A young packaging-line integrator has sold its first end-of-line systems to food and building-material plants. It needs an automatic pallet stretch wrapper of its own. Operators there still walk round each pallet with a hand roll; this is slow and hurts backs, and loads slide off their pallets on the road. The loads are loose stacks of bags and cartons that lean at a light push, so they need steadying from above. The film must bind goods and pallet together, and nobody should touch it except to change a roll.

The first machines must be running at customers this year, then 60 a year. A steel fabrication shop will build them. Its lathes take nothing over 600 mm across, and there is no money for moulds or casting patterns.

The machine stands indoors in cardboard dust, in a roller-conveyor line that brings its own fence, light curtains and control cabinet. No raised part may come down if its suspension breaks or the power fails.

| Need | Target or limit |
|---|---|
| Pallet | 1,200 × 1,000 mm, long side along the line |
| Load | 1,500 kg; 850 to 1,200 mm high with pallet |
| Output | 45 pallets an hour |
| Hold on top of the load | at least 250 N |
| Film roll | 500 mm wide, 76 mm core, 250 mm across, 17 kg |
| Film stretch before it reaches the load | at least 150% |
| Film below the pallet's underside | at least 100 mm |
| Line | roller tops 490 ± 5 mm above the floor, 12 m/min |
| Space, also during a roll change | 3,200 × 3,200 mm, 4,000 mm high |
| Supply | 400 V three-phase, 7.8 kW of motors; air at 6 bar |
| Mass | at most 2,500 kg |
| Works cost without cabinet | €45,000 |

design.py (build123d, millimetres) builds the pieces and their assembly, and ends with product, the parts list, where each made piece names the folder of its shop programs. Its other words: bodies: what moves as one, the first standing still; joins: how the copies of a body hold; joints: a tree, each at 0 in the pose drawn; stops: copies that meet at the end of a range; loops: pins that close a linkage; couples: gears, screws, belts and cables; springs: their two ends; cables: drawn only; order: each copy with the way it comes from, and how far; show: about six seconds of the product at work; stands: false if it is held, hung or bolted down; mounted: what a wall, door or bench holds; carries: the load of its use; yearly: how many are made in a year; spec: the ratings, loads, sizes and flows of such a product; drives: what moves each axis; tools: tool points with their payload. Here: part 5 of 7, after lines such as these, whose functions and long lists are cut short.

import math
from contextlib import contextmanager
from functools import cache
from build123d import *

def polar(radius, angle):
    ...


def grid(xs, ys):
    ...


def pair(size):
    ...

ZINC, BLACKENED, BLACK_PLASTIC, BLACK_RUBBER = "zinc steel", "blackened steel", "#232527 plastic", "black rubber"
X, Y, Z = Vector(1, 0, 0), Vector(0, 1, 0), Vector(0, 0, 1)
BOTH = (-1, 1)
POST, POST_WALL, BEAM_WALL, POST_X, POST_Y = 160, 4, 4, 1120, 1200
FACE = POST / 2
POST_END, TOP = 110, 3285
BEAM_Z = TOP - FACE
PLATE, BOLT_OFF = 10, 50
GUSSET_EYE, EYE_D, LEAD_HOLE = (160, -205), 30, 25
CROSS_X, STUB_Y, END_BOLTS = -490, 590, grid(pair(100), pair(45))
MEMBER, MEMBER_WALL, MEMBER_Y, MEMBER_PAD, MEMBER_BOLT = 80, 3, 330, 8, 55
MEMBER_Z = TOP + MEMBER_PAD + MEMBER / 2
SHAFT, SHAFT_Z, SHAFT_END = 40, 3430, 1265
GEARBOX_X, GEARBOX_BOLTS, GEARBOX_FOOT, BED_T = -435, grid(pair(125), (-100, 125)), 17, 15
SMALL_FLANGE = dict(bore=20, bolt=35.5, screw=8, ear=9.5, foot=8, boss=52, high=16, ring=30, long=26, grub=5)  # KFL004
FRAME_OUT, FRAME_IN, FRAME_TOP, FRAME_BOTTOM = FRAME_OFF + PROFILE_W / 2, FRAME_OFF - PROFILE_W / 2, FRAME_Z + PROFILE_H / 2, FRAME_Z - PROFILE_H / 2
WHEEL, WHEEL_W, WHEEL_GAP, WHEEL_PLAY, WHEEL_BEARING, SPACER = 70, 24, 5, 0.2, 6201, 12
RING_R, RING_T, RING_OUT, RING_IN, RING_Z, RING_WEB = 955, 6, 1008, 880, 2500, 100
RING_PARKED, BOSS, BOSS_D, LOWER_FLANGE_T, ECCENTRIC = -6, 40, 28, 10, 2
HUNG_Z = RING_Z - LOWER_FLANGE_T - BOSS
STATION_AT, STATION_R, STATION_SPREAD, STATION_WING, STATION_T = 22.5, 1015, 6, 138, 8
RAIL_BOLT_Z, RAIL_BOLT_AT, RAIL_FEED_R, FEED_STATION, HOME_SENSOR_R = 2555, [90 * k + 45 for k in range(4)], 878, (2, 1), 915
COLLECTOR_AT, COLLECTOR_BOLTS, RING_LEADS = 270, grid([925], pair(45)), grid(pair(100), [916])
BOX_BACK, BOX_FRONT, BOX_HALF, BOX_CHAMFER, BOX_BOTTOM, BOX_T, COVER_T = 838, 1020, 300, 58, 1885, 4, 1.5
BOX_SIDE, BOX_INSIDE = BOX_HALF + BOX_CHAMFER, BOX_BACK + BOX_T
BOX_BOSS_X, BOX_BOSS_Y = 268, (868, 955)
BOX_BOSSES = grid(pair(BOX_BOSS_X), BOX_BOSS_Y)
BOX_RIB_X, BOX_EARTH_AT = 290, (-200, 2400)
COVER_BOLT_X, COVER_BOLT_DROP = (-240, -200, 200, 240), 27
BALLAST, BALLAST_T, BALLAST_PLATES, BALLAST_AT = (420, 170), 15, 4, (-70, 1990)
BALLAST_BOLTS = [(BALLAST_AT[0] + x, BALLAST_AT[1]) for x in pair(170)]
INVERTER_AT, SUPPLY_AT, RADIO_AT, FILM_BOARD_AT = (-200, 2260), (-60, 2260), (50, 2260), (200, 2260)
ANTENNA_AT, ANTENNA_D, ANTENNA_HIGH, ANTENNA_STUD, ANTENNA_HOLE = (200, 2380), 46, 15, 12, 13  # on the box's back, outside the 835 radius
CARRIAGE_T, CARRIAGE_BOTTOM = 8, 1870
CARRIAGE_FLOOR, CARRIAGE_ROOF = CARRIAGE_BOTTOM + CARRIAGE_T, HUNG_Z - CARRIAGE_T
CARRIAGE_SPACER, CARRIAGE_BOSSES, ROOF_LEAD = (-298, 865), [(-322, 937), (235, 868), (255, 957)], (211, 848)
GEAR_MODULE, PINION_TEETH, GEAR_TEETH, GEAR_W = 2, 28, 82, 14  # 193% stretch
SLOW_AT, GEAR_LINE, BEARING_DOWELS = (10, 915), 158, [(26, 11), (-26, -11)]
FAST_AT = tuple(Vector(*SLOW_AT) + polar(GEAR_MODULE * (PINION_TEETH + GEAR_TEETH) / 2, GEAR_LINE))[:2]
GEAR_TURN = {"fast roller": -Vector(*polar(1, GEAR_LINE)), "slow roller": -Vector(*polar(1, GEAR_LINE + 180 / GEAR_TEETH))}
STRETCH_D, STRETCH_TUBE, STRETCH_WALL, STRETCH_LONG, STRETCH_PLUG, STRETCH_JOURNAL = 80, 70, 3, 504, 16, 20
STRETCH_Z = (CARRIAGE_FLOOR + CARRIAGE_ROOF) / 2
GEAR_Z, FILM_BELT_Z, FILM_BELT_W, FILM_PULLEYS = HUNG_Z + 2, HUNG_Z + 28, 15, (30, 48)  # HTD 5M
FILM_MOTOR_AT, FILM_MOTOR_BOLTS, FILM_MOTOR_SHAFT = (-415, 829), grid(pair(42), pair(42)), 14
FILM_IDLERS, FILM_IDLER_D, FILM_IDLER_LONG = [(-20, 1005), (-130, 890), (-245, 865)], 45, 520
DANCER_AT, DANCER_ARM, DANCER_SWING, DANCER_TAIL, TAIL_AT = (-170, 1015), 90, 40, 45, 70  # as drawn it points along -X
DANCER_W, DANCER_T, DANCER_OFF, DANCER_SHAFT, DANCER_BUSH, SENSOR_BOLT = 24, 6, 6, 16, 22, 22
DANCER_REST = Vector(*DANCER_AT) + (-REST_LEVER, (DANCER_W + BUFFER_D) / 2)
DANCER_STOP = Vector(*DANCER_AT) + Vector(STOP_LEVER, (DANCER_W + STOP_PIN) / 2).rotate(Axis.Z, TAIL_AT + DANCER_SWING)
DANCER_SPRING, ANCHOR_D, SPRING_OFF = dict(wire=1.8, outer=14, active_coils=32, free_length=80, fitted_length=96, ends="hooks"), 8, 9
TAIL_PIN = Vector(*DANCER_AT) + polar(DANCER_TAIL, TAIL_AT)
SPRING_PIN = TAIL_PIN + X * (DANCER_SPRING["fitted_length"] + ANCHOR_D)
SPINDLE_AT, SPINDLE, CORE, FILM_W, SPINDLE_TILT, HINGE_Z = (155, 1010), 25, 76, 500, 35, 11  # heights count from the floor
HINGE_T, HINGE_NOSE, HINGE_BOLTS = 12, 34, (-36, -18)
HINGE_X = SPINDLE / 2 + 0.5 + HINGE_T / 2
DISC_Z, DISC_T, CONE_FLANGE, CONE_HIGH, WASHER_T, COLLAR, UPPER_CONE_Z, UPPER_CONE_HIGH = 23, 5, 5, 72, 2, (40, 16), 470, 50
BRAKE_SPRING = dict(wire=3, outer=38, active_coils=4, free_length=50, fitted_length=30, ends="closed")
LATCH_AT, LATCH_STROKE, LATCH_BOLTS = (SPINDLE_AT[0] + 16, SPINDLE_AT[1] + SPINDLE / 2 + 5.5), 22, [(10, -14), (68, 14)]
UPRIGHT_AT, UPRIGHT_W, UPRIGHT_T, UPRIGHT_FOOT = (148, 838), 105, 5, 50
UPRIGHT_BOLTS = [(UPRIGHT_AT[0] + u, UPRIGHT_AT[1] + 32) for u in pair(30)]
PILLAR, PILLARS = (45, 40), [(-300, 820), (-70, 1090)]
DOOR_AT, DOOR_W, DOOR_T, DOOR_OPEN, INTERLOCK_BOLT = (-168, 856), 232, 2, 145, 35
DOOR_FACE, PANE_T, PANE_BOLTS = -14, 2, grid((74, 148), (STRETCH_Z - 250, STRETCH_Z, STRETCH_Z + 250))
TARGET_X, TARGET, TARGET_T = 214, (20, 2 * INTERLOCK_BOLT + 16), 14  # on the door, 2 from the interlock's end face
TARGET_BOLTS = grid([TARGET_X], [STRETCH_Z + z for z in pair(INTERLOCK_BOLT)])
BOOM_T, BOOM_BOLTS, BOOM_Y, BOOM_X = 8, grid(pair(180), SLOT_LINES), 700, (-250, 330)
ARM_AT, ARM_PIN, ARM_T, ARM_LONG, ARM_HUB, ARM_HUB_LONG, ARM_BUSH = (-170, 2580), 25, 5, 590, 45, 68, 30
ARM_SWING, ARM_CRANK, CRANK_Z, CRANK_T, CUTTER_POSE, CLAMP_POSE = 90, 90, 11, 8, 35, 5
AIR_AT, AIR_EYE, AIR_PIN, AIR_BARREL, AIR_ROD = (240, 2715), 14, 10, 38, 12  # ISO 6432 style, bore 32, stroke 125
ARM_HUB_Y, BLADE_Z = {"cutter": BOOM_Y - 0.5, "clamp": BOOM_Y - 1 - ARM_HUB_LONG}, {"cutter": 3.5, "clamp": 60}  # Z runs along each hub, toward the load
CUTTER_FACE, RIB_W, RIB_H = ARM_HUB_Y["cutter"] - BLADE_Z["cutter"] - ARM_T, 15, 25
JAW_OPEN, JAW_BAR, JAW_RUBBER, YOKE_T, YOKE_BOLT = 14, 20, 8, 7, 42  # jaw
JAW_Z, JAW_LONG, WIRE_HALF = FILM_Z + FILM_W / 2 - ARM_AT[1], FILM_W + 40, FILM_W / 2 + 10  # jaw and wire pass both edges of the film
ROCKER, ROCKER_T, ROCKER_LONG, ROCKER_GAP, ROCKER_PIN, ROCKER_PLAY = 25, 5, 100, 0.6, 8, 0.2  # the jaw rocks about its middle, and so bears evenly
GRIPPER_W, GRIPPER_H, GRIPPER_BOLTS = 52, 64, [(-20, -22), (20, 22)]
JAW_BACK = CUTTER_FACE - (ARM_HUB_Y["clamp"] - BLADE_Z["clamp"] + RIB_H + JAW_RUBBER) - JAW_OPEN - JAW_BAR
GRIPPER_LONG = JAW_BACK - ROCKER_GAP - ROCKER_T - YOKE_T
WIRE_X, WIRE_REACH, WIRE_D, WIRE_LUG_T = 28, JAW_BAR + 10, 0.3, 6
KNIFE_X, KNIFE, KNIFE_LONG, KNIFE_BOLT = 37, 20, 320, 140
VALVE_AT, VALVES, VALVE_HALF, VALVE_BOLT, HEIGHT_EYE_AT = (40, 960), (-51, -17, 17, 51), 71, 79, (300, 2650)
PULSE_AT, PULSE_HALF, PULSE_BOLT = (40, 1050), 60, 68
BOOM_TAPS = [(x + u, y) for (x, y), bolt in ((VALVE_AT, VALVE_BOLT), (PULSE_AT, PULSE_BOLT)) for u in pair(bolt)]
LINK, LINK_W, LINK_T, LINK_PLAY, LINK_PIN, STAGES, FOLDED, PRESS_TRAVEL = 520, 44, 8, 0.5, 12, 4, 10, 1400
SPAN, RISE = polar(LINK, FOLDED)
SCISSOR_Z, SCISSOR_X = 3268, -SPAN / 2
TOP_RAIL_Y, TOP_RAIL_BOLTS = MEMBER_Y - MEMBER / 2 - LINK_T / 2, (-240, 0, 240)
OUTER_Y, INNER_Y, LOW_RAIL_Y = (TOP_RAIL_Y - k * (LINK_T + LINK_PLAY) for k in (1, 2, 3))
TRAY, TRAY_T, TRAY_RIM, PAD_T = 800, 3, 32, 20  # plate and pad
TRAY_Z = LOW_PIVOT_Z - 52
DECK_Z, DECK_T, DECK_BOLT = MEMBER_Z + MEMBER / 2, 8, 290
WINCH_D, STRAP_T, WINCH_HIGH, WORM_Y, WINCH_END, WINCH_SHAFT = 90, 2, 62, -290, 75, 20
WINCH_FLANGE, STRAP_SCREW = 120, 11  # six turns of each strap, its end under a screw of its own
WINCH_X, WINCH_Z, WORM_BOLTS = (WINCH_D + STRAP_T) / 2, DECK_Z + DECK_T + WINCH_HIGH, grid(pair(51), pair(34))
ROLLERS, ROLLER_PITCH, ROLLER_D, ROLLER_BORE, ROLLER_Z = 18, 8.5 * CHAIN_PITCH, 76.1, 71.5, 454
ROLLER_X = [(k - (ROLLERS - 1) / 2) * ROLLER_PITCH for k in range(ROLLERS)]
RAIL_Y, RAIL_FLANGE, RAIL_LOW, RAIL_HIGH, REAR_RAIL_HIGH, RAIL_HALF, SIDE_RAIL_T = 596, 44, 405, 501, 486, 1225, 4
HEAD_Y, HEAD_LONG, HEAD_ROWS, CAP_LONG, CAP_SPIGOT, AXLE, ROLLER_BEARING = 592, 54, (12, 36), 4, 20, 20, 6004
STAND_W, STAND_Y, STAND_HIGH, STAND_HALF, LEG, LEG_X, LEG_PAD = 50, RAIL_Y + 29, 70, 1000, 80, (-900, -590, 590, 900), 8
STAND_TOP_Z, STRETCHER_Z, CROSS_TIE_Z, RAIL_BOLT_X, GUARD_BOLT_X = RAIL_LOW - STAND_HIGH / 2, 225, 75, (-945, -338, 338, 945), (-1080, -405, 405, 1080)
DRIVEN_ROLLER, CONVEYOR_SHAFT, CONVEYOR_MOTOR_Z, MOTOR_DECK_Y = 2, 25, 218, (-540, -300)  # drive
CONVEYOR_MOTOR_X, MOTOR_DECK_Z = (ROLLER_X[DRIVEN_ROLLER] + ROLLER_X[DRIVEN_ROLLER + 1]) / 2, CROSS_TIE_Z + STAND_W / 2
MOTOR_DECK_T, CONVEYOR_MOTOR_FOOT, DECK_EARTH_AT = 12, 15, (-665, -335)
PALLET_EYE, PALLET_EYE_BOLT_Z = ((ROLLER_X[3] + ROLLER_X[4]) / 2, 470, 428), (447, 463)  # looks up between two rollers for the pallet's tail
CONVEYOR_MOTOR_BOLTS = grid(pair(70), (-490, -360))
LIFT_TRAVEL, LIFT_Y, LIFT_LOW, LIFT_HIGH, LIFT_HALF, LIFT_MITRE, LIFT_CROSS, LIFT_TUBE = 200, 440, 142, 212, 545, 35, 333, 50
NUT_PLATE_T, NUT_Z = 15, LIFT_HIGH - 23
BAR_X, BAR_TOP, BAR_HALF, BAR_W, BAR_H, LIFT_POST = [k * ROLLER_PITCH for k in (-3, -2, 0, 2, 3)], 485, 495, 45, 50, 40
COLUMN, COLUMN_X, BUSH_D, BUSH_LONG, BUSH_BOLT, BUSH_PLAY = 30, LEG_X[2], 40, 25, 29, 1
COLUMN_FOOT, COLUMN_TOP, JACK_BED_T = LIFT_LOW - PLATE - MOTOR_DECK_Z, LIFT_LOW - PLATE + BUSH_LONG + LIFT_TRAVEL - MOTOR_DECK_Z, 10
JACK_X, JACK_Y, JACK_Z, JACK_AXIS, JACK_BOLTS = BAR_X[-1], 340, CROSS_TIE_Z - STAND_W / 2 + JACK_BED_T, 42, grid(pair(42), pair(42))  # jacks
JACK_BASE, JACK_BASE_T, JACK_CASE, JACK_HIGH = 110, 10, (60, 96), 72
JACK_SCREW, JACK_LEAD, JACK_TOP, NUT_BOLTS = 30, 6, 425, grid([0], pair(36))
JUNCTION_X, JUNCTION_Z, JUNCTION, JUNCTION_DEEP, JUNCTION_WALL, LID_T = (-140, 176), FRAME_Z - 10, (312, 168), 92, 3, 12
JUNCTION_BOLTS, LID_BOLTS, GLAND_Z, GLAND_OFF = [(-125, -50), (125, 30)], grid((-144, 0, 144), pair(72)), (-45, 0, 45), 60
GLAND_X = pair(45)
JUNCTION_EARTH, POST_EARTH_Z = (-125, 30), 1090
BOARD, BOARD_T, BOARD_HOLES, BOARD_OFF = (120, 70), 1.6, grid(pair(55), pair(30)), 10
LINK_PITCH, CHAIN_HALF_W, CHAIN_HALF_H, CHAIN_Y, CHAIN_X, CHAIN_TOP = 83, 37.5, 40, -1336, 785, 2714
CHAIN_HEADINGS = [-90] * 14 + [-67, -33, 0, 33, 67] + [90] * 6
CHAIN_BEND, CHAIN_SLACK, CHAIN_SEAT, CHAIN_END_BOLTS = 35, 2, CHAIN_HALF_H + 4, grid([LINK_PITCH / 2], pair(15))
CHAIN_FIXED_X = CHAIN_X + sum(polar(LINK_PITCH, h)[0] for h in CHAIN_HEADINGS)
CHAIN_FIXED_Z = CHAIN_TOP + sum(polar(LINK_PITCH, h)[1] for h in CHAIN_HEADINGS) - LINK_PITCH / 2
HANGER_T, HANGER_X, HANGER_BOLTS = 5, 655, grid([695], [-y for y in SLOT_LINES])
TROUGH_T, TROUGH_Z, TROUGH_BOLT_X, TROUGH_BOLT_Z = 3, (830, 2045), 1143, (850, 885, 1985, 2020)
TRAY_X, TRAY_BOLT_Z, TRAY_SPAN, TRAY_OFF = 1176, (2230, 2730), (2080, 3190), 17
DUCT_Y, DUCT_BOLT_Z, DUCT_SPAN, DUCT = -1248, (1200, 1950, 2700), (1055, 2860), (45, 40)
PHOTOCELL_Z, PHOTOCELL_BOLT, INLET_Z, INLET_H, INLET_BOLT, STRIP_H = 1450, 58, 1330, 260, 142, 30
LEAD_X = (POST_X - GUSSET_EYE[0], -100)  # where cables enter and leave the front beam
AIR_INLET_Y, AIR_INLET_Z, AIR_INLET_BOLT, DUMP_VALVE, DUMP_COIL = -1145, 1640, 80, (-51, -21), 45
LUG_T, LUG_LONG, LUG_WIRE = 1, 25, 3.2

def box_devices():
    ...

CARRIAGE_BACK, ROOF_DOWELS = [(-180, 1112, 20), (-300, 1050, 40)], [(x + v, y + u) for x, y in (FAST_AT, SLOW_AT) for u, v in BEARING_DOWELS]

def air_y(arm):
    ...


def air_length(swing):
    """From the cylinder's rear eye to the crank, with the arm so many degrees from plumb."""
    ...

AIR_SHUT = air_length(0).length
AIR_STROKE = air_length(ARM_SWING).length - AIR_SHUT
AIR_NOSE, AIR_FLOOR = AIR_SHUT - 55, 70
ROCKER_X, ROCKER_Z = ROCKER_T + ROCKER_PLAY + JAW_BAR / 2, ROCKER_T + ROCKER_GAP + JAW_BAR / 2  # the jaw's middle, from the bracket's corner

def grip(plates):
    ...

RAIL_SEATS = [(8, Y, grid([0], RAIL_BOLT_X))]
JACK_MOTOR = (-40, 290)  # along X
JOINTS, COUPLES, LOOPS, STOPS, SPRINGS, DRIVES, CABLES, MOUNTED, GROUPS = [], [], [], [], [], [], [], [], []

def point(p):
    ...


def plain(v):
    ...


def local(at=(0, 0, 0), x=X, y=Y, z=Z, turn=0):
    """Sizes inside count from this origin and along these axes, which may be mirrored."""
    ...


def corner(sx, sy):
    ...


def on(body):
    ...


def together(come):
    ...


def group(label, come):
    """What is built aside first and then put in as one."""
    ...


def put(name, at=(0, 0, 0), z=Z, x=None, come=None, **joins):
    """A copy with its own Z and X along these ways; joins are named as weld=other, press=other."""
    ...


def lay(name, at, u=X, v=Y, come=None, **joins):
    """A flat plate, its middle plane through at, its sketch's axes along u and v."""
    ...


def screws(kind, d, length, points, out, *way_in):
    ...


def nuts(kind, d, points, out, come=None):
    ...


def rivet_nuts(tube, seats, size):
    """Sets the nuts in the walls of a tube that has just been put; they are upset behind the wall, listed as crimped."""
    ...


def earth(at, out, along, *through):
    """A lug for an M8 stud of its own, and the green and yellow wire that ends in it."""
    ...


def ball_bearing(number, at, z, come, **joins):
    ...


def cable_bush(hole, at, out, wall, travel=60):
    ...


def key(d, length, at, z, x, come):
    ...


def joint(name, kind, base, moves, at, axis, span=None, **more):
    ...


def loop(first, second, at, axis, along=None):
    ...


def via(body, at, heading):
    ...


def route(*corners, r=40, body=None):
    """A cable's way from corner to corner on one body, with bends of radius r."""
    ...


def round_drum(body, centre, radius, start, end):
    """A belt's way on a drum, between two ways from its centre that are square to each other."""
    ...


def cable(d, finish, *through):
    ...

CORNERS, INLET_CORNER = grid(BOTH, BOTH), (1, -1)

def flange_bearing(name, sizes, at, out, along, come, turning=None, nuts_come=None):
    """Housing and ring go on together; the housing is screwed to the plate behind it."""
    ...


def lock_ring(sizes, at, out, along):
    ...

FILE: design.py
def bolt_uprights(z, out):
    screws("Button screw", 10, 30, [(*at, z) for at in PILLARS], out)
    screws("Button screw", 8, 25, [(*at, z) for at in UPRIGHT_BOLTS], out)
    nuts("Lock nut", 8, [Vector(*at, z) - out * (CARRIAGE_T + UPRIGHT_T) for at in UPRIGHT_BOLTS], -out)


def mount_film_idler(at, stub, off, come):
    """It turns on its bearings, but is listed with what carries it"""
    with local((*at, STRETCH_Z)), group("film idler", come):
        tube = put("Film idler")
        for out in (-Z, Z):
            race = ball_bearing(WHEEL_BEARING, out * (FILM_IDLER_LONG / 2 - 2), -out, out * 30, press=tube)
            put(stub, out * (CARRIAGE_ROOF - STRETCH_Z - off), -out, come=out * 30, press=race)


PLATE_FACES = ((CARRIAGE_FLOOR, Z), (CARRIAGE_ROOF, -Z))


def build_dancer(floor):
    put("Dancer bush", (*DANCER_AT, CARRIAGE_FLOOR), come=Z * 30, press=floor)
    rest = put("Buffer", DANCER_REST + Z * CARRIAGE_FLOOR, come=Z * 30)
    roller, inside = (DANCER_AT[0] - DANCER_ARM, DANCER_AT[1]), DANCER_OFF + DANCER_T
    with on("dancer"), group("dancer", Z * 50):
        shaft = put("Dancer shaft", (*DANCER_AT, CARRIAGE_BOTTOM))
        arms = [lay("Dancer arm", Vector(*DANCER_AT, z) + inward * (inside - DANCER_T / 2), come=inward * -50, weld=shaft) for z, inward in PLATE_FACES]
        put("Dancer magnet", (*DANCER_AT, CARRIAGE_BOTTOM), come=-Z * 20, glue=shaft)
        mount_film_idler(roller, "Dancer stub", inside, -X * 60)
        for z, inward in PLATE_FACES:
            screws("Button screw", 8, 16, [Vector(*roller, z) + inward * DANCER_OFF], -inward)
            put("Spring anchor", TAIL_PIN + Z * z + inward * inside, inward, come=inward * 20)
    stop = put("Shoulder screw", DANCER_STOP + Z * (CARRIAGE_FLOOR + 16), come=Z * 30)
    put("Dancer sensor", (*DANCER_AT, CARRIAGE_BOTTOM), -Z, come=-Z * 20)
    screws("Button screw", 4, 10, [(DANCER_AT[0] + u, DANCER_AT[1], CARRIAGE_BOTTOM - 3) for u in pair(SENSOR_BOLT)], -Z)
    joint("dancer", "hinge", "ring", "dancer", (*DANCER_AT, STRETCH_Z), Z, (0, DANCER_SWING))
    STOPS.extend({"joint": "dancer", "at": at, "between": [arms[0], other]} for at, other in ((0, rest), (DANCER_SWING, stop)))


def hook_dancer():
    for z, inward in PLATE_FACES:
        put("Spring anchor", SPRING_PIN + Z * z, inward, come=inward * 20)
        level = Z * z + inward * (DANCER_OFF + DANCER_T + SPRING_OFF)
        fixed, moving = SPRING_PIN + level - X * (ANCHOR_D / 2), TAIL_PIN + level + X * (ANCHOR_D / 2)
        SPRINGS.append({"copy": put("Dancer spring", fixed, -X, come=inward * 40), "from": ["ring", plain(point(fixed))], "to": ["dancer", plain(point(moving))]})


def build_spindle(roof):
    with local((*SPINDLE_AT, CARRIAGE_FLOOR)):
        hinges = [lay("Spindle hinge", X * x, Y, Z, Z * 30) for x in pair(HINGE_X)]
        screws("Button screw", 6, 16, [(x, y, -CARRIAGE_T) for x, y in grid(pair(HINGE_X), HINGE_BOLTS)], -Z)
        seat = DISC_Z + DISC_T + CONE_HIGH + WASHER_T
        collars = (seat + BRAKE_SPRING["fitted_length"], UPPER_CONE_Z - COLLAR[1] - 0.3, UPPER_CONE_Z + UPPER_CONE_HIGH + 0.3)
        with on("film spindle"), group("film spindle", Y * 200):
            spindle = put("Film spindle")
            brake = lay("Brake disc", Z * (DISC_Z + DISC_T / 2), come=-Z * 50, weld=spindle)
            with on("film roll"):
                cone = put("Lower core cone", Z * (DISC_Z + DISC_T), come=Z * 560)
            lay("Brake washer", Z * (seat - WASHER_T / 2), come=Z * 500)
            spring = put("Brake spring", Z * seat, come=Z * 500)
            for z in collars:
                if z == collars[-1]:
                    put("Upper core cone", Z * UPPER_CONE_Z, come=Z * 120)
                put("Spindle collar", Z * z, come=Z * (580 - z))
                screws("Set screw", 8, 8, [(SPINDLE / 2 + 8, 0, z + COLLAR[1] / 2)], X)
        SPRINGS.append({"copy": spring, "from": ["film roll", plain(point(Z * seat))], "to": ["film spindle", plain(point(Z * collars[0]))]})
        outside = HINGE_X + HINGE_T / 2
        put("Spindle pin", (outside, 0, HINGE_Z), X, come=X * 70)
        put("E-clip", (-outside - 1.05, 0, HINGE_Z), -X, -Y, Y * 25)
        with local(Z * (CARRIAGE_ROOF - CARRIAGE_FLOOR) + Vector(*LATCH_AT) - SPINDLE_AT):
            with together(Y * 80):
                housing = put("Latch housing")
                with on("spindle latch"):
                    bolt = put("Latch bolt")
            screws("Button screw", 5, 16, [(x, y, CARRIAGE_T) for x, y in LATCH_BOLTS], Z)
            joint("spindle latch", "slide", "ring", "spindle latch", -Z * 7, X, (0, LATCH_STROKE), holds_by="hand")  # its own spring shoots it
        joint("film spindle", "hinge", "ring", "film spindle", Z * HINGE_Z, -X, (0, SPINDLE_TILT), holds_by=[bolt, spindle], after={"spindle latch": LATCH_STROKE})
        joint("film roll", "hinge", "film spindle", "film roll", Z * (DISC_Z + DISC_T), Z, holds_by=[cone, brake])
    STOPS.extend([{"joint": "film spindle", "at": 0, "between": [spindle, roof]}, {"joint": "film spindle", "at": SPINDLE_TILT, "between": [brake, hinges[0]]}])
    STOPS.extend({"joint": "spindle latch", "at": at, "between": [bolt, housing]} for at in (0, LATCH_STROKE))


def build_carriage():
    with on("ring"), local(turn=RING_PARKED + 180):
        with group("control box", -Z * 200):
            back = lay("Box back", Y * (BOX_BACK + BOX_T / 2), X, Z)
            floor = put("Box floor", Z * BOX_BOTTOM, come=Y * 50, weld=back)
            ribs = [lay("Box rib", X * x, Y, Z, Z * 50, weld=[back, floor]) for x in pair(BOX_RIB_X)]
            doublers = [lay("Box doubler", (x, 0, HUNG_Z - BOX_T - PLATE / 2), come=Z * 50, weld=[back, rib]) for x, rib in zip(pair(BOX_BOSS_X), ribs)]
            roof = put("Box roof", Z * HUNG_Z, -Z, -X, Z * 50, weld=[back, *ribs, *doublers])
            for at in RING_LEADS:
                cable_bush(LEAD_HOLE, (*at, HUNG_Z), Z, roof)
            for k in range(BALLAST_PLATES):
                lay("Ballast plate", Y * (BOX_INSIDE + (k + 0.5) * BALLAST_T), X, Z, [Y * 20, Z * 40, Y * 250])
            screws("Hex bolt", 10, 80, [(x, BOX_BACK, z) for x, z in BALLAST_BOLTS], -Y)
            nuts("Lock nut", 10, [(x, BOX_INSIDE + BALLAST_PLATES * BALLAST_T, z) for x, z in BALLAST_BOLTS], Y, Y * 200)
            stud, (x, y) = Vector(BOX_EARTH_AT[0], BOX_INSIDE, BOX_EARTH_AT[1]), RING_LEADS[0]
            earth(stud, Y, X, *route((-15, y, RING_Z + 15), (x + 2, y - 7, RING_Z + 15), (x + 2, y - 7, stud.Z), stud + (75, LUG_WIRE, 0), stud + (45, LUG_WIRE, 0), r=15))
            screws("Button screw", 8, 16, [stud - Y * BOX_T], -Y)
            nuts("Lock nut", 8, [stud + Y * LUG_T], Y, [Y * 30, -Z * 20, Y * 200])
            put("Antenna", (ANTENNA_AT[0], BOX_BACK, ANTENNA_AT[1]), -Y, come=-Y * 30)
            put("Antenna nut", (ANTENNA_AT[0], BOX_INSIDE, ANTENNA_AT[1]), Y, come=Y * 200)
            for name, (x, z) in (("Film inverter", INVERTER_AT), ("Power supply", SUPPLY_AT), ("Radio link", RADIO_AT)):
                put(name, (x, BOX_INSIDE, z), Y, X, Y * 250)
            screws("Cap screw", 4, 8, [(x, BOX_INSIDE + 4, z) for x, z in box_devices()], Y)
            mount_board((FILM_BOARD_AT[0], BOX_INSIDE, FILM_BOARD_AT[1]), Y, -X)
        screws("Hex bolt", 10, 35, [(x, y, HUNG_Z - BOX_T - PLATE) for x, y in BOX_BOSSES], -Z, -Z * 70, Y * 300)
        put("Box cover", come=Y * 250)
        screws("Button screw", 4, 8, [(x, BOX_FRONT, z) for x, z in grid(COVER_BOLT_X, (BOX_BOTTOM + COVER_BOLT_DROP, HUNG_Z - COVER_BOLT_DROP))], Y)
    with on("ring"), local(turn=RING_PARKED):
        rollers = (("fast roller", FAST_AT), ("slow roller", SLOW_AT))
        with group("film carriage", -Z * 200):
            floor = lay("Carriage floor", Z * (CARRIAGE_BOTTOM + CARRIAGE_T / 2))
            for body, at in rollers:
                flange_bearing("Roller bearing", SMALL_FLANGE, (*at, CARRIAGE_FLOOR), Z, Y, Z * 50, body)
            put("Slotted upright", (*UPRIGHT_AT, 0), Z, Y, Z * 50)
            pillars = [put("Carriage pillar", (*at, 0), come=Z * 50) for at in PILLARS]
            bolt_uprights(CARRIAGE_BOTTOM, -Z)
            for body, at in rollers:
                with on(body), local((*at, STRETCH_Z)), group("stretch roller", Z * 60):
                    tube = put("Stretch tube")
                    put("Lower journal", -Z * (STRETCH_LONG / 2), -Z, come=-Z * 50, weld=tube)
                    put("Upper journal", Z * (STRETCH_LONG / 2), x=GEAR_TURN[body], come=Z * 50, weld=tube)
                    put("Stretch sleeve", come=Z * 620, glue=tube)  # vulcanised on
                    joint(body, "hinge", "ring", body, (0, 0, 0), Z)
            for at in FILM_IDLERS:
                mount_film_idler(at, "Idler stub", 0, Z * 50)
            build_dancer(floor)
            with on("door"), local(DOOR_AT), group("door", Z * 50):
                door = put("Carriage door")
                lay("Door pane", Y * (DOOR_FACE + PANE_T / 2), X, Z, Y * 50)
                screws("Button screw", 4, 6, [(x, DOOR_FACE + PANE_T, z) for x, z in PANE_BOLTS], Y)
                put("Interlock target", (TARGET_X, DOOR_FACE + PANE_T, STRETCH_Z), Y, come=Y * 30)
                screws("Button screw", 4, 20, [(x, DOOR_FACE + PANE_T + TARGET_T, z) for x, z in TARGET_BOLTS], Y)
            with group("carriage roof", Z * 120):
                roof = lay("Carriage roof", Z * (HUNG_Z - CARRIAGE_T / 2))
                with together(-Z * 20):
                    for at in ROOF_DOWELS:
                        put("Dowel", (*at, CARRIAGE_ROOF - 6), press=roof)
                for body, at in rollers:
                    flange_bearing("Roller bearing", SMALL_FLANGE, (*at, CARRIAGE_ROOF), -Z, Y, -Z * 50, body)
                put("Dancer bush", (*DANCER_AT, CARRIAGE_ROOF), -Z, come=-Z * 30, press=roof)
                put("Buffer", DANCER_REST + Z * CARRIAGE_ROOF, -Z, come=-Z * 30)
                cable_bush(15, (*ROOF_LEAD, HUNG_Z), Z, roof)
            bolt_uprights(HUNG_Z, Z)
            for z, out in ((CARRIAGE_BOTTOM, -Z), (HUNG_Z, Z)):
                screws("Button screw", 8, 20, [(*at, z) for at in FILM_IDLERS], out)
                screws("Button screw", 6, 12, [(*DOOR_AT, z)], out)
            hook_dancer()
            build_spindle(roof)
            slotted = Vector(*UPRIGHT_AT, STRETCH_Z) + (-40, UPRIGHT_T, 0)
            latch = put("Door interlock", slotted, Y, -X, [Y * 3, Z * 0.1 + X * 150])
            screws("Button screw", 5, 20, [slotted + (0, 15, z) for z in pair(INTERLOCK_BOLT)], Y)
            for body, at in rollers:
                with on(body):
                    lock_ring(SMALL_FLANGE, (*at, CARRIAGE_FLOOR), Z, Y)
                    lock_ring(SMALL_FLANGE, (*at, CARRIAGE_ROOF), -Z, Y)
                    key(STRETCH_JOURNAL, 32, (*at, GEAR_Z), Z, GEAR_TURN[body], Z * 60)
            with on("slow roller"):
                gear = put("Stretch gear", (*SLOW_AT, GEAR_Z), x=GEAR_TURN["slow roller"], come=Z * 60)
                screws("Set screw", 6, 8, [Vector(*SLOW_AT, GEAR_Z + 26) + GEAR_TURN["slow roller"] * (STRETCH_JOURNAL / 2 + 2.5 + 8)], GEAR_TURN["slow roller"])
            with on("fast roller"):
                pinion = put("Stretch pinion", (*FAST_AT, GEAR_Z), x=GEAR_TURN["fast roller"], come=Z * 60)
                driven = put("Roller pulley", (*FAST_AT, FILM_BELT_Z), x=GEAR_TURN["fast roller"], come=Z * 40)
                out = GEAR_TURN["fast roller"]
                screws("Set screw", 5, 20, [Vector(*FAST_AT, FILM_BELT_Z) + out * (STRETCH_JOURNAL / 2 + 2.5 + 20)], out, out * 34, Z * 60)
            with local((*FILM_MOTOR_AT, CARRIAGE_ROOF)):
                with together(-Z * 80):
                    motor = put("Film motor")
                    with on("film motor"):
                        shaft = put("Film motor shaft")
                screws("Button screw", 8, 16, [(x, y, CARRIAGE_T) for x, y in FILM_MOTOR_BOLTS], Z)
                with on("film motor"):
                    key(FILM_MOTOR_SHAFT, 18, Z * (FILM_BELT_Z - 9 - CARRIAGE_ROOF), Z, X, X * 20)
                    driver = put("Film motor pulley", Z * (FILM_BELT_Z - CARRIAGE_ROOF), come=Z * 40)
                    screws("Set screw", 5, 8, [(FILM_MOTOR_SHAFT / 2 + 2 + 8, 0, FILM_BELT_Z - CARRIAGE_ROOF)], X)
                joint("film motor", "hinge", "ring", "film motor", (0, 0, 0), Z)
            belt = put("Film belt", Z * FILM_BELT_Z, come="wound")
            put("Ring spacer", (*CARRIAGE_SPACER, HUNG_Z), come=Z * 60)
        for at, aside in zip(CARRIAGE_BOSSES, (-X, X, X)):
            screws("Hex bolt", 10, 25, [(*at, CARRIAGE_ROOF)], -Z, -Z * 300, aside * 200)
        screws("Hex bolt", 10, 80, [(*CARRIAGE_SPACER, CARRIAGE_ROOF)], -Z)
        nuts("Lock nut", 10, [(*CARRIAGE_SPACER, RING_Z)], Z, Z * 300)
        joint("door", "hinge", "ring", "door", (*DOOR_AT, STRETCH_Z), -Z, (0, DOOR_OPEN), holds_by="hand", after={"ring": 90})  # opened by hand; when shut, the interlock's magnet and the ring's spin hold it
    STOPS.extend({"joint": "door", "at": at, "between": [door, other]} for at, other in ((0, latch), (DOOR_OPEN, pillars[0])))
    COUPLES.extend([{"follows": "film motor", "drive": "fast roller", "between": [driver, driven], "belt": belt},
                    {"follows": "slow roller", "drive": "fast roller", "ratio": -PINION_TEETH / GEAR_TEETH, "between": [gear, pinion]}])
    DRIVES.append({"joint": "fast roller", "by": [motor, shaft], "rated": 7.7, "peak": 12, "speed": 5250})  # 5.1 N m x 1.6 x 0.95; 220 m/min of film, where a pallet's corner draws 199


def build_clamp():
    with on("lift"):
        with group("clamp unit", Z * 400):
            boom = lay("Clamp boom", Z * (FRAME_TOP + BOOM_T / 2))
            wall = lay("Clamp wall", Y * (BOOM_Y + PLATE / 2), X, Z, -Z * 50, weld=boom)
            for x in (-190, 205):
                lay("Boom rib", (x, BOOM_Y + PLATE, FRAME_TOP), Y, Z, -Z * 200, weld=[boom, wall])
            put("Valve block", (*VALVE_AT, FRAME_TOP + BOOM_T), Z, Y, Z * 50)
            put("Pulse unit", (*PULSE_AT, FRAME_TOP + BOOM_T), Z, Y, Z * 50)
            screws("Cap screw", 5, 12, [(*at, FRAME_TOP + BOOM_T + 4) for at in BOOM_TAPS], Z)
            put("Photocell", (HEIGHT_EYE_AT[0], BOOM_Y, HEIGHT_EYE_AT[1]), -Y, come=-Y * 60)
            put("Cylinder post", (AIR_AT[0], BOOM_Y, AIR_AT[1]), -Y, come=-Y * 50)
            for arm, pose in (("cutter", CUTTER_POSE), ("clamp", CLAMP_POSE)):
                with on(arm + " arm"), local((ARM_AT[0], ARM_HUB_Y[arm], ARM_AT[1]), X, Z, -Y), local(turn=pose), group(arm + " arm", Z * 100):
                    hub = put("Arm hub")
                    blade = lay(arm.capitalize() + " arm", Z * (BLADE_Z[arm] + ARM_T / 2), come=-Z * 80, weld=hub)
                    lay("Arm crank", Z * (CRANK_Z + CRANK_T / 2), polar(1, 45), polar(1, 135), polar(50, 45), weld=hub)
                    build_jaw(hub, blade) if arm == "cutter" else build_anvil(hub, blade)
                    put("Arm bush", come=-Z * 40, press=hub)
                    put("Arm bush", Z * ARM_HUB_LONG, -Z, come=Z * 40, press=hub)
                    joint(arm + " arm", "hinge", "lift", arm + " arm", (0, 0, 0), Z, (-pose, ARM_SWING - pose))
                reach = air_length(pose)
                along = reach.normalized()
                with local((AIR_AT[0], air_y(arm), AIR_AT[1]), X, Z, -Y):
                    with together(Z * 150):
                        with on(arm + " cylinder"):
                            barrel = put("Air cylinder", (0, 0, 0), -Z, along)
                        with on(arm + " rod"):
                            rod = put("Piston rod", reach, -Z, along)
                    with on(arm + " arm"):
                        put("Shoulder screw", reach + Z * (AIR_EYE / 2 + 1), come=Z * 35)
                    if arm == "cutter":
                        put("Eye spacer", Z * (AIR_EYE / 2 + 0.2), come=Z * 100)
                    else:
                        lay("Eye washer", Z * (AIR_EYE / 2 + 2), come=Z * 30)
                        screws("Cap screw", 8, 16, [Z * (AIR_EYE / 2 + 3.5)], Z)
                    joint(arm + " cylinder", "hinge", "lift", arm + " cylinder", (0, 0, 0), Z)
                    joint(arm + " rod", "slide", arm + " cylinder", arm + " rod", along * AIR_NOSE, along, (round(AIR_SHUT - reach.length, 2), round(AIR_SHUT + AIR_STROKE - reach.length, 2)))
                    loop(arm + " rod", arm + " arm", reach, Z)
                DRIVES.append({"joint": arm + " arm", "by": [barrel, rod], "rated": 18, "peak": 20, "speed": 90})  # 415 N of pull at 6 bar on the shortest lever, 49
            put("Arm pin", (ARM_AT[0], BOOM_Y, ARM_AT[1]), -Y, come=-Y * 170)
            screws("Hex bolt", 12, 25, [(ARM_AT[0], BOOM_Y + PLATE, ARM_AT[1])], Y)
            screws("Cap screw", 10, 20, [(AIR_AT[0], BOOM_Y + PLATE, AIR_AT[1])], Y)
        screws("Cap screw", 8, 20, [(x, y, FRAME_TOP + BOOM_T) for x, y in BOOM_BOLTS], Z)


def build_anvil(hub, blade):
    top = BLADE_Z["clamp"] - RIB_H
    anvil = put("Anvil bar", Z * top, come=-Y * 50, weld=[hub, blade])
    lay("Jaw rubber", (0, JAW_Z, top - JAW_RUBBER / 2), come=-Z * 20, glue=anvil)


def build_jaw(hub, blade):
    with local(Z * (BLADE_Z["cutter"] + ARM_T)):
        put("Cutter rib", come=-Y * 50, weld=[hub, blade])
        with local(Y * JAW_Z):
            put("Air knife", X * KNIFE_X, come=Z * 40)
            screws("Cap screw", 5, 25, [(KNIFE_X, y, KNIFE) for y in pair(KNIFE_BOLT)], Z)
            with group("jaw", Z * 60):
                with together(None):
                    barrel = put("Jaw cylinder")
                    with on("clamp jaw"):
                        yoke = put("Jaw cylinder yoke")
                with on("clamp jaw"):
                    put("Jaw bracket", (-ROCKER_X, 0, GRIPPER_LONG + YOKE_T), come=Z * 30)
                    screws("Cap screw", 5, 12, [(0, y, GRIPPER_LONG) for y in pair(YOKE_BOLT)], -Z)
                with on("jaw bar"), local(Z * JAW_BACK):
                    bar = put("Jaw bar", come=Z * 30)
                    for y in pair(WIRE_HALF):
                        lay("Wire lug", (0, y, -WIRE_LUG_T / 2), come=-Z * 20)
                        put("Wire post", (WIRE_X, y, 0), come=Z * 20)
                    screws("Cap screw", 5, 16, [(0, y, -WIRE_LUG_T) for y in pair(WIRE_HALF)], -Z)
                    cable(WIRE_D, "steel", *(via("jaw bar", (WIRE_X, y, WIRE_REACH), Y) for y in pair(WIRE_HALF)))  # NiCr, 8 ohms, 0.3 g: a pulse takes it to 250 C
                pivot = Vector(-JAW_BAR / 2 - ROCKER_PLAY, 0, JAW_BACK + JAW_BAR / 2)
                with on("clamp jaw"):
                    put("Jaw pivot", pivot, X, come=X * 40)
            screws("Cap screw", 5, 40, [(x, y, GRIPPER_LONG - 5) for x, y in GRIPPER_BOLTS], Z)
            joint("clamp jaw", "slide", "cutter arm", "clamp jaw", Z * GRIPPER_LONG, Z, (0, JAW_OPEN), after={"cutter arm": CLAMP_POSE - CUTTER_POSE})
            rock = round(math.degrees(ROCKER_GAP / (ROCKER_LONG / 2)), 2)
            joint("jaw bar", "hinge", "clamp jaw", "jaw bar", pivot, X, pair(rock), holds_by="load")  # until it meets an end of its bracket
    STOPS.append({"joint": "clamp jaw", "at": JAW_OPEN, "between": [bar, "Jaw rubber-1"]})
    DRIVES.append({"joint": "clamp jaw", "by": [barrel, yoke], "rated": 260, "peak": 290, "speed": 100})


def pin_joint(at, inward, plates, body):
    """A pin goes in from outside, and its clip goes on inside."""
    with on(body):
        put("Short pin" if plates == 2 else "Long pin", at, -inward, come=[inward * -180, Z * 600])
        put("E-clip", Vector(*at) + inward * (grip(plates) + 0.05), inward, -Z, Z * 25)

def build_press():
    left, right, from_below = SCISSOR_X, SCISSOR_X + SPAN, [-Z * 1700, X * 2000]
    level = [SCISSOR_Z - k * RISE for k in range(STAGES + 1)]
    for side in BOTH:
        lay("Top rail", Y * (side * TOP_RAIL_Y), X, Z, -Y * (side * 50))
        screws("Button screw", 8, 25, [(x, side * (TOP_RAIL_Y - LINK_T / 2), MEMBER_Z) for x in TOP_RAIL_BOLTS], -Y * side)
    for k in range(STAGES):
        for kind, y, slope in (("inner", INNER_Y, -FOLDED), ("outer", OUTER_Y, FOLDED)):
            along = Vector(polar(1, slope)[0], 0, polar(1, slope)[1])
            with on(f"{kind} links {k + 1}"), local(Z * (level[k] - RISE / 2)), group("link pair", from_below):
                tie = put(kind.capitalize() + " link tie", along * (-LINK / 4), Y)  # on the side of the fixed pivots: it stays 115 or more from the strap
                for side in BOTH:
                    lay("Scissor link", Y * (side * y), along, along.cross(Y), Y * (side * 50), weld=tie)
        inner, outer = f"inner links {k + 1}", f"outer links {k + 1}"
        for side in BOTH:
            with local(y=Y * side):
                face = OUTER_Y + LINK_T / 2 + LINK_PLAY / 2
                pin_joint((0, face, level[k] - RISE / 2), -Y, 2, outer)
                if k:
                    pin_joint((left, face, level[k]), -Y, 2, f"outer links {k}")
                    pin_joint((right, face, level[k]), -Y, 2, outer)
                else:
                    put("Pin spacer", (left, OUTER_Y - LINK_T / 2, level[0]), Y, come=-X * 60)
                    pin_joint((left, face + grip(1), level[0]), -Y, 3, "frame")
                    pin_joint((right, face + grip(1), level[0]), -Y, 2, outer)
        joint(inner, "hinge", f"outer links {k}" if k else "frame", inner, (left, 0, level[k]), Y)
        joint(outer, "hinge", inner, outer, (0, 0, level[k] - RISE / 2), Y)
        loop(f"inner links {k}", outer, (right, 0, level[k]), Y) if k else loop("frame", outer, (right, 0, level[0]), Y, X)
    with on("press plate"), group("press plate", from_below):
        tray = put("Press plate", Z * TRAY_Z)
        for y in pair(LOW_RAIL_Y):
            lay("Low rail", Y * y, X, Z, Z * 50, weld=tray)
        lay("Strap lug", Z * (TRAY_Z + TRAY_T), Y, Z, Z * 50, weld=tray)
        lay("Press pad", Z * (TRAY_Z - PAD_T / 2), come=-Z * 50, glue=tray)
    for side in BOTH:
        with local(y=Y * side):
            with on("press plate"):
                put("Pin spacer", (left, INNER_Y - LINK_T / 2, level[-1]), Y, come=-X * 60)
            pin_joint((left, OUTER_Y + LINK_T / 2 + LINK_PLAY / 2, level[-1]), -Y, 3, "press plate")
            pin_joint((right, INNER_Y + LINK_T / 2 + LINK_PLAY / 2, level[-1]), -Y, 2, f"inner links {STAGES}")
    joint("press", "slide", "frame", "press plate", Z * TRAY_Z, Z, (-PRESS_TRAVEL, 0))
    loop("press plate", f"outer links {STAGES}", (left, 0, level[-1]), Y)
    loop("press plate", f"inner links {STAGES}", (right, 0, level[-1]), Y, X)
    with group("winch", Z * 200):
        deck = lay("Winch deck", Z * (DECK_Z + DECK_T / 2))
        with local((WINCH_X, 0, WINCH_Z)):
            lay("Winch stand", Y * (WINCH_END - 4), X, Z, Z * 50, weld=deck)
            with group("winch drive", [-Y * 45, Z * 200]):
                with together(None):
                    motor = put("Press gear motor", Y * (WORM_Y + 50))
                    with on("winch"):
                        shaft = put("Press output shaft", (0, 0, 0), Y, Z)
                with on("winch"):
                    key(WINCH_SHAFT, 66, Y * -25, Y, Z, Z * 20)
                    put("Winch drum", (0, 0, 0), Y, Z, Y * 150)
                    screws("Set screw", 6, 8, [(0, 35, WINCH_SHAFT / 2 + 2.5 + 8)], Z)
                    screws("Button screw", 5, 12, [(WINCH_D / 2 + STRAP_T, y, 0) for y in pair(STRAP_SCREW)], X)
            screws("Cap screw", 8, 16, [(x, WORM_Y + 50 + y, 8 - WINCH_HIGH) for x, y in WORM_BOLTS], Z)
            flange_bearing("Roller bearing", SMALL_FLANGE, Y * WINCH_END, Y, X, Y * 60, "winch")
            with on("winch"):
                lock_ring(SMALL_FLANGE, Y * WINCH_END, Y, X)
            joint("winch", "hinge", "frame", "winch", (0, 0, 0), Y)
    screws("Cap screw", 8, 25, [(x, y, DECK_Z + DECK_T) for x, y in grid(pair(DECK_BOLT), pair(MEMBER_Y))], Z)
    for y in (-16, -6, 6, 16):  # two 20 mm straps, each rated at 2,000 N, drawn as their cords and without the turns that lie on the drum
        drum = (WINCH_X, y, WINCH_Z)
        wound = round_drum("winch", drum, WINCH_X, X, Z)[:1] + round_drum("frame", drum, WINCH_X, X, Z)[1:] + round_drum("frame", drum, WINCH_X, Z, -X)[1:]
        cable(STRAP_T, BLACK_RUBBER, *wound, via("press plate", (0, y, TRAY_Z + TRAY_T + 40), -Z))
    COUPLES.append({"follows": "winch", "drive": "press", "ratio": round(math.degrees(1 / WINCH_X), 4), "cable": True})
    DRIVES.append({"joint": "press", "by": [motor, shaft], "rated": 1200, "peak": 1850, "speed": 168, "brake": True})  # 2.5 N m x 40 x 0.7 on the full drum, radius 57


def build_conveyor():
    with group("conveyor stand", Z * 600):
        legs = {}
        for sy in BOTH:
            with local(y=Y * sy), group("stand side", Y * 100):
                beam = put("Stand beam", (0, STAND_Y, STAND_TOP_Z), X * sy, Y)
                for x in LEG_X:
                    legs[x, sy] = put("Stand leg", (x, STAND_Y, 0), come=-Z * 50, weld=beam)
                    MOUNTED.append(lay("Leg pad", (x, STAND_Y, LEG_PAD / 2), come=-Z * 50, weld=legs[x, sy]))
                put("Stretcher", (0, STAND_Y + STAND_W / 2 + 15, STRETCHER_Z), X, Y, Y * 50, weld=[legs[x, sy] for x in LEG_X])
                rivet_nuts(beam, RAIL_SEATS, STAND_HIGH)
        ties = {x: put("Stand tie", (x, 0, CROSS_TIE_Z), Y, come=Z * 400, weld=[legs[x, sy] for sy in BOTH]) for x in LEG_X}
        rails = {y: put("Jack rail", (0, y, CROSS_TIE_Z - STAND_W / 2 - 20), X, Y, -Z * 50, weld=[ties[x] for x in LEG_X[1:3]]) for y in pair(JACK_Y)}
        for x in pair(JACK_X):
            MOUNTED.extend(lay("Jack foot", (x, y, PLATE / 2), come=-Z * 50, weld=rail) for y, rail in rails.items())
            lay("Jack bed", (x, 0, JACK_Z - JACK_BED_T / 2), come=Z * 50, weld=list(rails.values()))
        lay("Motor deck", Z * (MOTOR_DECK_Z + MOTOR_DECK_T / 2), come=Z * 400, weld=[ties[x] for x in LEG_X[:2]])
        columns = [put("Guide column", (x, y, MOTOR_DECK_Z), come=Z * 50, weld=ties[x]) for x, y in grid(pair(COLUMN_X), pair(LIFT_Y))]
    jacks = grid(pair(JACK_X), pair(JACK_Y))
    with together(Z * 500):  # the line shafts turn, but are listed with the frame
        jack = put("Jack motor", Z * (JACK_Z + JACK_AXIS))
        put("Jack through shaft", (JACK_MOTOR[0], 0, JACK_Z + JACK_AXIS), -X)
        for x in pair(JACK_X):
            put("Bevel box", (x, 0, JACK_Z))
            for sy in BOTH:
                put("Jack side shaft", (x, sy * JACK_CASE[1] / 2, JACK_Z + JACK_AXIS), Y * sy)
        spindles = []
        for k, at in enumerate(jacks, 1):
            put("Screw jack", (*at, JACK_Z))
            with on(f"jack screw {k}"):
                screw = put("Jack screw", (*at, JACK_Z))
            with on("pallet lift"):
                spindles.append([screw, put("Jack nut", (*at, NUT_Z))])
    screws("Cap screw", 10, 20, [(x + u, y + v, JACK_Z + JACK_BASE_T) for x, y in grid(pair(JACK_X), (-JACK_Y, 0, JACK_Y)) for u, v in JACK_BOLTS], Z)
    with on("pallet lift"):
        with group("lift frame", Z * 400):
            middle = (LIFT_LOW + LIFT_HIGH) / 2
            sides = {-LIFT_Y: put("Lift side", (0, -LIFT_Y, middle), X, Y)}
            crosses = {sx: put("Lift cross tube", (sx * LIFT_CROSS, 0, middle), Y, -X, Y * 50, weld=sides[-LIFT_Y]) for sx in BOTH}
            sides[LIFT_Y] = put("Lift side", (0, LIFT_Y, middle), X, Y, Y * 50, weld=list(crosses.values()))
            for sx, sy in CORNERS:
                with corner(sx, sy):
                    lay("Nut plate", (JACK_X, JACK_Y, NUT_Z + NUT_PLATE_T / 2), come=Z * 50, weld=[crosses[sx], sides[sy * LIFT_Y]])
            for x in BAR_X:
                kind = "Lift" if x else "Centre"
                posts = [put(kind + " post", (x, y, 0), come=Z * 50, weld=side) for y, side in sides.items()]
                put(kind + " bar", (x, 0, BAR_TOP - BAR_H / 2), Y, X, Z * 50, weld=posts)
            for sx, y in grid(BOTH, sides):
                lay("Guide ear", (sx * COLUMN_X, y, LIFT_LOW - PLATE / 2), X * sx, Y, -Z * 50, weld=sides[y])
            bushes = [put("Guide bush", (x, y, LIFT_LOW), come=Z * 80) for x, y in grid(pair(COLUMN_X), pair(LIFT_Y))]
            screws("Cap screw", 6, 16, [(x, y + v, LIFT_LOW + 6) for x, y in grid(pair(COLUMN_X), pair(LIFT_Y)) for v in pair(BUSH_BOLT)], Z)
        for x in pair(JACK_X):
            screws("Hex bolt", 10, 30, [(x + u, y + v, NUT_Z + NUT_PLATE_T) for y in pair(JACK_Y) for u, v in NUT_BOLTS], Z, Z * 40, X * math.copysign(ROLLER_PITCH / 2, x), Z * 400)
    with together(Z * 50):
        washers = [lay("Stop washer", (x, y, MOTOR_DECK_Z + COLUMN_TOP + 2.5)) for x, y in grid(pair(COLUMN_X), pair(LIFT_Y))]
    screws("Button screw", 10, 20, [(x, y, MOTOR_DECK_Z + COLUMN_TOP + 5) for x, y in grid(pair(COLUMN_X), pair(LIFT_Y))], Z)
    joint("pallet lift", "slide", "frame", "pallet lift", Z * LIFT_HIGH, Z, (0, LIFT_TRAVEL))
    for k, (at, screw_and_nut) in enumerate(zip(jacks, spindles), 1):
        joint(f"jack screw {k}", "hinge", "frame", f"jack screw {k}", (*at, JACK_Z), Z)
        COUPLES.append({"follows": f"jack screw {k}", "drive": "pallet lift", "ratio": -360 / JACK_LEAD, "between": screw_and_nut, "unit": True})
    STOPS.extend({"joint": "pallet lift", "at": at, "between": [bushes[0], other]} for at, other in ((0, columns[0]), (LIFT_TRAVEL, washers[0])))
    DRIVES.append({"joint": "pallet lift", "by": [jack, screw], "rated": 18000, "peak": 25000, "speed": 24, "brake": True})  # 10 N m x 6 x 0.29 on a lead of 6, at 1440 rpm

    with local((CONVEYOR_MOTOR_X, 0, CONVEYOR_MOTOR_Z)):
        with group("conveyor drive", [Y * 20, Z * 400]):
            with together(None):
                motor = put("Conveyor gear motor")
                with on("conveyor"):
                    shaft = put("Conveyor motor shaft", -Y * HEAD_Y, Y, Z)
            with on("conveyor"):
                key(CONVEYOR_SHAFT, 56, Y * (4 - HEAD_Y), Y, Z, Z * 20)
                driver = put("Drive sprocket", -Y * HEAD_Y, Y, Z, -Y * 90)
                screws("Set screw", 8, 12, [(0, 54 - HEAD_Y, CONVEYOR_SHAFT / 2 + 3 + 12)], Z)
        screws("Cap screw", 10, 25, [(x, y, MOTOR_DECK_Z + MOTOR_DECK_T + CONVEYOR_MOTOR_FOOT - CONVEYOR_MOTOR_Z) for x, y in CONVEYOR_MOTOR_BOLTS], Z)
        joint("conveyor", "hinge", "frame", "conveyor", (0, 0, 0), Y)
    stud, box = Vector(*DECK_EARTH_AT, MOTOR_DECK_Z + MOTOR_DECK_T), Vector(CONVEYOR_MOTOR_X + 40, -225, CONVEYOR_MOTOR_Z + 75)
    earth(stud, Z, Y, *route(box, (stud.X, box.Y, box.Z), (stud.X, box.Y, stud.Z + LUG_WIRE), stud + (0, 50, LUG_WIRE), r=20))
    screws("Button screw", 8, 12, [stud + Z * LUG_T], Z)
    DRIVES.append({"joint": "conveyor", "by": [motor, shaft], "rated": 135, "peak": 200, "speed": 300})  # 5.1 N m x 28 x 0.95; 12 m/min
    for sy, name in zip(BOTH, ("Front rail", "Rear rail")):
        put(name, Y * (sy * RAIL_Y), Z, Y * sy, Z * 100)
        screws("Hex bolt", 8, 20, [(x, sy * STAND_Y, RAIL_LOW + SIDE_RAIL_T) for x in RAIL_BOLT_X], Z)
    put("Photocell bracket", (PALLET_EYE[0], RAIL_Y, 0), Z, -Y, Z * 100)
    screws("Cap screw", 4, 8, [(PALLET_EYE[0], RAIL_Y + SIDE_RAIL_T, z) for z in PALLET_EYE_BOLT_Z], Y, Y * 60)
    put("Photocell", PALLET_EYE, come=Z * 100)
    heads = []
    for k, x in enumerate(ROLLER_X):
        with local((x, 0, ROLLER_Z)), group("conveyor roller", Z * 150):
            with on(f"roller {k + 1}"):
                tube = put("Roller tube", Y * (HEAD_LONG - HEAD_Y), Y)
                ends = [put(name, Y * (sy * HEAD_Y), -Y * sy, come=Y * (sy * 40), weld=tube) for name, sy in (("Sprocket head", -1), ("Roller cap", 1))]
                for end, sy in zip(ends, BOTH):
                    ball_bearing(ROLLER_BEARING, Y * (sy * (HEAD_Y - 1)), -Y * sy, Y * (sy * 30), press=end)  # its inner ring stands with the axle
            put("Roller axle", (0, 0, 0), Y, come=Y * (2 * RAIL_Y + 20))
            for sy in BOTH:
                put("Axle spacer", Y * (sy * RAIL_Y), -Y * sy, come=Y * (sy * 20))
            joint(f"roller {k + 1}", "hinge", "frame", f"roller {k + 1}", (0, 0, 0), Y)
        heads.append(ends[0])
    for sy in BOTH:
        screws("Button screw", 10, 20, [(x, sy * (RAIL_Y + SIDE_RAIL_T), ROLLER_Z) for x in ROLLER_X], Y * sy)
    for k in [*range(DRIVEN_ROLLER, -1, -1), *range(DRIVEN_ROLLER + 1, ROLLERS)]:
        row, first = Y * (HEAD_ROWS[(k + 1) % 2] - HEAD_Y), k in (DRIVEN_ROLLER, DRIVEN_ROLLER + 1)
        source = k + (1 if k <= DRIVEN_ROLLER else -1)
        here, there = Vector(ROLLER_X[k], 0, ROLLER_Z), Vector(CONVEYOR_MOTOR_X, 0, CONVEYOR_MOTOR_Z) if first else Vector(ROLLER_X[source], 0, ROLLER_Z)
        chain = put("Drive chain" if first else "Roller chain", here + row, Y, (there - here).normalized(), "wound")  # and closed with a connecting link
        COUPLES.append({"follows": f"roller {k + 1}", "drive": "conveyor" if first else f"roller {source + 1}", "between": [heads[k], driver if first else heads[source]], "belt": chain})
    put("Chain guard", (0, -RAIL_Y, RAIL_HIGH), Z, -Y, Z * 50)
    screws("Button screw", 4, 8, [(x, -STAND_Y, RAIL_HIGH + 1.5) for x in GUARD_BOLT_X], Z)


def mount_board(at, out, along):
    with local(at, along, out.cross(along), out):
        with together(Z * 20):
            for x, y in BOARD_HOLES:
                put("Board pillar", (x, y, 0))
        put("Sensor board", Z * BOARD_OFF, come=Z * 200)
        screws("Cap screw", 3, 6, [(x, y, BOARD_OFF + BOARD_T) for x, y in BOARD_HOLES], Z)


def build_junctions():
    with on("lift"):
        for x, side in zip(JUNCTION_X, BOTH):
            with local((x, -FRAME_OUT, JUNCTION_Z), X, Z, -Y):
                box = put("Junction box", come=Z * 50)
                screws("Button screw", 8, 12, [(u, v, JUNCTION_WALL) for u, v in JUNCTION_BOLTS + [JUNCTION_EARTH] * (side > 0)], Z)
                if side < 0:
                    put("Terminal strip", Z * (JUNCTION_WALL + 3), come=Z * 120)
                    screws("Cap screw", 3, 8, [(u, v, JUNCTION_WALL + 6) for u, v in BOARD_HOLES], Z)
                    earth((*JUNCTION_EARTH, JUNCTION_WALL), Z, X, via("lift", (-49.4, 15, 22), -X))
                    screws("Button screw", 8, 16, [(*JUNCTION_EARTH, JUNCTION_WALL + LUG_T)], Z)
                    put("Box gasket", (JUNCTION[0] / 2, 0, GLAND_OFF), X, Z, X * 20, glue=box)
                else:
                    mount_board(Z * (JUNCTION_WALL + 3), Z, X)
                for out, places in ((X * side, [(side * JUNCTION[0] / 2, y, GLAND_OFF) for y in GLAND_Z]), (Y, [(u, JUNCTION[1] / 2, GLAND_OFF) for u in GLAND_X])):
                    with together(out * 20):
                        for at in places:
                            put("Gland", at, out)
                    with together(out * -20):
                        for at in places:
                            put("Gland nut", Vector(*at) - out * JUNCTION_WALL, -out)
                put("Junction lid", Z * JUNCTION_DEEP, come=Z * 30)
                screws("Cap screw", 4, 16, [(u, v, JUNCTION_DEEP + LID_T - 4) for u, v in LID_BOLTS], Z)
        put("Proximity switch", (*polar(HOME_SENSOR_R, 270 + STATION_AT), FRAME_BOTTOM), come=Z * 30)


def chain_pivots():
    at = Vector(CHAIN_X, CHAIN_TOP)
    for heading in CHAIN_HEADINGS:
        yield at, Vector(*polar(1, heading))
        at = at + polar(LINK_PITCH, heading)


def chain_body(k):
    return "lift" if k == 0 else "frame" if k == len(CHAIN_HEADINGS) - 1 else f"chain link {k}"


def build_wiring():
    front, right = -POST_Y - FACE, POST_X + FACE
    put("Slotted duct", (POST_X - FACE, DUCT_Y, 0), Z, -X, [-X * 10, -Y * 200])
    screws("Button screw", 6, 16, [(POST_X - FACE - 2, DUCT_Y, z) for z in DUCT_BOLT_Z], -X, -X * 60)
    put("Mesh tray", (TRAY_X, front, 0), come=-Y * 100)
    screws("Button screw", 6, 20, [(TRAY_X, front - 6, z) for z in TRAY_BOLT_Z], -Y)
    put("Inlet box", (right, -POST_Y, INLET_Z), X, Y, X * 50)
    screws("Cap screw", 6, 16, [(right + 4, -POST_Y, INLET_Z + z) for z in pair(INLET_BOLT)], X)
    earth((right, -POST_Y, POST_EARTH_Z), X, Z, via("frame", (right + 30, 25 - POST_Y, INLET_Z - INLET_H / 2), -Z))
    screws("Button screw", 8, 16, [(right + LUG_T, -POST_Y, POST_EARTH_Z)], X)
    put("Air regulator", (right, AIR_INLET_Y, AIR_INLET_Z), X, Y, X * 50)
    screws("Cap screw", 5, 16, [(right + 4, AIR_INLET_Y, AIR_INLET_Z + z) for z in pair(AIR_INLET_BOLT)], X)
    put("Aisle sensor", (-POST_X, front, PHOTOCELL_Z), -Y, X, -Y * 50)
    screws("Button screw", 5, 16, [(-POST_X, front - 4, PHOTOCELL_Z + z) for z in pair(PHOTOCELL_BOLT)], -Y)
    with on("lift"):
        put("Chain hanger", come=[Z * 5, -Y * 400])
        screws("Cap screw", 8, 16, [(x, y, FRAME_TOP + HANGER_T) for x, y in HANGER_BOLTS], Z)
    with local(Y * CHAIN_Y, X, Z, -Y), group("energy chain", Z * 200):
        for k, (at, along) in enumerate(chain_pivots()):
            with on(chain_body(k)):
                link = put({"lift": "Moving chain end", "frame": "Fixed chain end"}.get(chain_body(k), "Chain link"), at, Z, along, (along + polar(1, CHAIN_HEADINGS[max(k - 1, 0)])) * 50)
            if k:
                with on(chain_body(k - 1)):
                    for side in BOTH:
                        put("Chain pivot", at + Z * (side * CHAIN_HALF_W), Z * side, come=Z * (side * 20), press=before)  # it snaps in
                if chain_body(k) == "frame":
                    loop(chain_body(k - 1), "frame", at, Z)
                else:
                    joint(chain_body(k), "hinge", chain_body(k - 1), chain_body(k), at, Z, (-CHAIN_SLACK - chain_bend(k), CHAIN_BEND - chain_bend(k)), limp=True)
            before = link
    with on("lift"):
        screws("Button screw", 6, 12, [(CHAIN_X - CHAIN_SEAT - HANGER_T, CHAIN_Y + y, CHAIN_TOP - z) for z, y in CHAIN_END_BOLTS], -X)
    put("Chain trough", come=[-Y * 30, X * 200])
    screws("Button screw", 6, 16, [(TROUGH_BOLT_X, front - TROUGH_T, z) for z in TROUGH_BOLT_Z], -Y)
    screws("Button screw", 6, 12, [(CHAIN_FIXED_X + CHAIN_SEAT + TROUGH_T, CHAIN_Y + y, CHAIN_FIXED_Z) for _, y in CHAIN_END_BOLTS], X)


def chain_bend(k):
    return CHAIN_HEADINGS[k] - CHAIN_HEADINGS[k - 1] if k < len(CHAIN_HEADINGS) else 0


def lowered(links):
    """The hoist, and the energy chain whose bend rolls on by one link for two pitches of travel."""
    return {"hoist": -2 * LINK_PITCH * links, **{chain_body(k): chain_bend(k + links) - chain_bend(k) for k in range(9, len(CHAIN_HEADINGS) - 1)}}


# ---------------------------------------------------------------- cables and hoses

POWER, SIGNAL, SHEATH, AIR = "#d9772a plastic", "#5f9a4a plastic", BLACK_RUBBER, "#7d8a94 plastic"
INLET_TOP, OVER_FRAME = INLET_Z + INLET_H / 2, FRAME_TOP + 5
VALVE_Z, VALVE_PORT_Z, VALVE_FRONT = FRAME_TOP + BOOM_T + 17, FRAME_TOP + BOOM_T + 44, VALVE_AT[1] - 48


def wire_portal():
    wall, front = POST_X + FACE, -POST_Y - FACE
    eye = Vector(POST_X - GUSSET_EYE[0], 0, TOP + GUSSET_EYE[1])
    hoist_box, press_box = Vector(GEARBOX_X + 55, 240 - POST_Y, SHAFT_Z + 105), Vector(WINCH_X - 160, WORM_Y + 12, WINCH_Z + 115)
    ends = [[hoist_box + X * 120, hoist_box], [hoist_box + (120, 30, 0), hoist_box + Y * 30],
            [(CROSS_X + 50, -900, TOP + 5), (CROSS_X + 50, -450, TOP + 5), (press_box.X, -400, press_box.Z), press_box]]
    for k, (d, finish) in enumerate(((7, SIGNAL), (9, POWER), (9, SHEATH))):  # hoist encoder, hoist motor, press motor
        (a, b), x, y, tray = polar(5.4, 120 * k + 30), TRAY_X + 14 * (k - 1), -POST_Y - 43 + 13 * k, front - TRAY_OFF - 11
        cable(d, finish, *route((wall + 18, y, INLET_TOP), (wall + 18, y, 1600), (wall + 14 + 12 * k, tray, 1800), (x, tray, TRAY_SPAN[0] - 40), (x, tray, TOP + 50 + 20 * k), eye + (a, front - 55, b), eye + (a, b - POST_Y, b),
                                (LEAD_X[0] + a, b - POST_Y, BEAM_Z + a), (LEAD_X[1] + b, b - POST_Y, BEAM_Z + a), (LEAD_X[1] + b, 125 - POST_Y - a, BEAM_Z + a), (LEAD_X[1] + b, 125 - POST_Y - a, TOP + 20), *ends[k], r=30))
    ends = [[(-POST_X, -930, 5), (-POST_X, -985, 40), (-POST_X, -POST_Y, 40), (-POST_X, -POST_Y, PHOTOCELL_Z), (-POST_X, front, PHOTOCELL_Z)],
            [(CONVEYOR_MOTOR_X + 95, -915, 5), (CONVEYOR_MOTOR_X + 95, -255, 5), (CONVEYOR_MOTOR_X + 95, -255, CONVEYOR_MOTOR_Z + 75), (CONVEYOR_MOTOR_X + 40, -255, CONVEYOR_MOTOR_Z + 75)],
            [(215, -900, 5), (215, -200, 5), (215, -200, JACK_Z + 129), (215, -40, JACK_Z + 129)]]
    for k, d in enumerate((5, 9, 9)):  # aisle sensor, conveyor motor, jack: down inside the post and along the floor
        x, (y, z) = POST_X + 15 * k, tuple(Vector(*polar(5.4, 120 * k + 90)) + (-POST_Y, INLET_Z))[:2]
        cable(d, SHEATH, *route((wall + 2, y, z), (x, y, z), (x, y, 50), (x, -1030, 50), (x, 15 * k - 930, 5), *ends[k], r=30))
    x, (y, z), (ex, ey, ez) = POST_X - 15, tuple(Vector(*polar(8.5, 30)) + (-POST_Y, INLET_Z))[:2], PALLET_EYE
    cable(4, SHEATH, *route((wall + 2, y, z), (x, y, z), (x, y, 50), (x, -1030, 50), (x, -945, 5), (ex, -945, 5), (ex, ey, 5), (ex, ey, ez - 14), r=30))
    coil = Vector(wall + 37, AIR_INLET_Y + sum(DUMP_VALVE) / 2, 0)
    cable(5, SHEATH, *route(coil + Z * INLET_TOP, coil + Z * (AIR_INLET_Z - DUMP_COIL)))
